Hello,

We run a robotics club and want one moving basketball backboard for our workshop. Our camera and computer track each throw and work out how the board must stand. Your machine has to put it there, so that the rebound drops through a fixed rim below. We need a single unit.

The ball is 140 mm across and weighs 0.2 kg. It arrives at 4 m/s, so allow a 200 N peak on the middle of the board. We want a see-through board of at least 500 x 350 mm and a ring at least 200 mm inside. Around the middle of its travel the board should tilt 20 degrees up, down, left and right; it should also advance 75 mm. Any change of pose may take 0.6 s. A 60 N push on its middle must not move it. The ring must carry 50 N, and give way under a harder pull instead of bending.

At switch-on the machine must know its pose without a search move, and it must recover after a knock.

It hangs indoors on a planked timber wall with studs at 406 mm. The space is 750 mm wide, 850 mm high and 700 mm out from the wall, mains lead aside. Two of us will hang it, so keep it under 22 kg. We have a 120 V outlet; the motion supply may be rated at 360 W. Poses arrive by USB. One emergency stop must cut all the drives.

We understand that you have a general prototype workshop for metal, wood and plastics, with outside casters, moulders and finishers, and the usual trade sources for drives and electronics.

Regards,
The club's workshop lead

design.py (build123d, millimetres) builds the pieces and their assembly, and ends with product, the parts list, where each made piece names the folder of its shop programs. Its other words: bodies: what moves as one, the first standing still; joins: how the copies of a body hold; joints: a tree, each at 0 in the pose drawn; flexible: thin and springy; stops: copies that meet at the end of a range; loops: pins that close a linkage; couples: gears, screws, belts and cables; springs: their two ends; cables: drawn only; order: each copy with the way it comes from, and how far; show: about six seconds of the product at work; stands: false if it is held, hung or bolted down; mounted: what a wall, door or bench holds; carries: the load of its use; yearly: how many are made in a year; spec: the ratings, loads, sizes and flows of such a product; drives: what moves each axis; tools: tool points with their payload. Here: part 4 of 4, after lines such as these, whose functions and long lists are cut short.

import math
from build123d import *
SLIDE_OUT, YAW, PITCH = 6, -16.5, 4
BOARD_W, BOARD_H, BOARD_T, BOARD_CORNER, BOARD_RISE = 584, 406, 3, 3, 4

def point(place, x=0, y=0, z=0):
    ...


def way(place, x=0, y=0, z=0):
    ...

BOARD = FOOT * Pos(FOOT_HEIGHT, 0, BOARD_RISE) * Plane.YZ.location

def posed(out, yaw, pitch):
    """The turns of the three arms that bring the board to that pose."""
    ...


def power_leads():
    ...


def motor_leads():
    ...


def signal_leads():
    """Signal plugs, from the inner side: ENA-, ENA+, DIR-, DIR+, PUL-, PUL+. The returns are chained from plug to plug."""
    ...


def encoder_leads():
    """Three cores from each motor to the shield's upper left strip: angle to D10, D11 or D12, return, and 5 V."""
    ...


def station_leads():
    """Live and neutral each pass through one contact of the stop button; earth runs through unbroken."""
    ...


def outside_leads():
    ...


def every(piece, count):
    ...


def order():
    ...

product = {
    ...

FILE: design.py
    # Mains, 120 V 4 A: white cord from the plug to the stop station, and on through the clip to live, neutral and earth of the fused supply.
    # The latching stop button breaks live and neutral, and so cuts all three drives; the arms are then free to be moved by hand.
    # The supply's case is earthed at that terminal; the steel box stands apart on the wood and carries only the isolated 36 V.
    # 36 V 10 A from the supply: one red and black pair of 1 mm2 to each driver, 3 A each.
    # Motors, 4.2 A a phase, four leads each: top driver to the left motor, middle driver to the right, bottom driver to the lower.
    # 5 V 0.5 A by USB from the computer, which also reads the depth camera: controller, nine driver inputs of 12 mA, three encoders of 15 mA.
    # Enable, direction and step: red wires from D14 to D22 on the shield; one black return. The fan is the supply's own. No brakes.
    # Encoders: one black lead of three cores from each motor to 5 V, return and D10 to D12 (pulse width); each is zeroed once on its arm's rear limit.
    "cables": [*station_leads(), *outside_leads(), *power_leads(), *motor_leads(), *encoder_leads(), *signal_leads()],
    "order": order(),
    "show": [{"move": posed(*pose), "seconds": 0.9} for pose in ((45, 0, 0), (50, 22, 5), (45, 0, 22), (50, -22, 8), (45, 0, -15), (85, 0, 0), (SLIDE_OUT, YAW, PITCH))],
    "carries": [{"on": ["Backboard-1"], "newtons": 60, "way": way(BOARD, z=-1)}, {"on": ["Ring-1"], "newtons": 50}],  # a hand on the board, and on the rim
    "stands": False,
    "mounted": ["Base panel-1", "Rim board-1", *every("Wall screw", 8), "Station base-1", *every("Station screw", 2)],
    "spec": {"grams": 17000, "volts": 120, "watts": 360,
             "loads": [{"on": "Backboard-1", "newtons": 200, "way": way(BOARD, z=-1), "at": point(BOARD, z=BOARD_T)}]},  # peak of a ball of 0.2 kg at 4 m/s
}
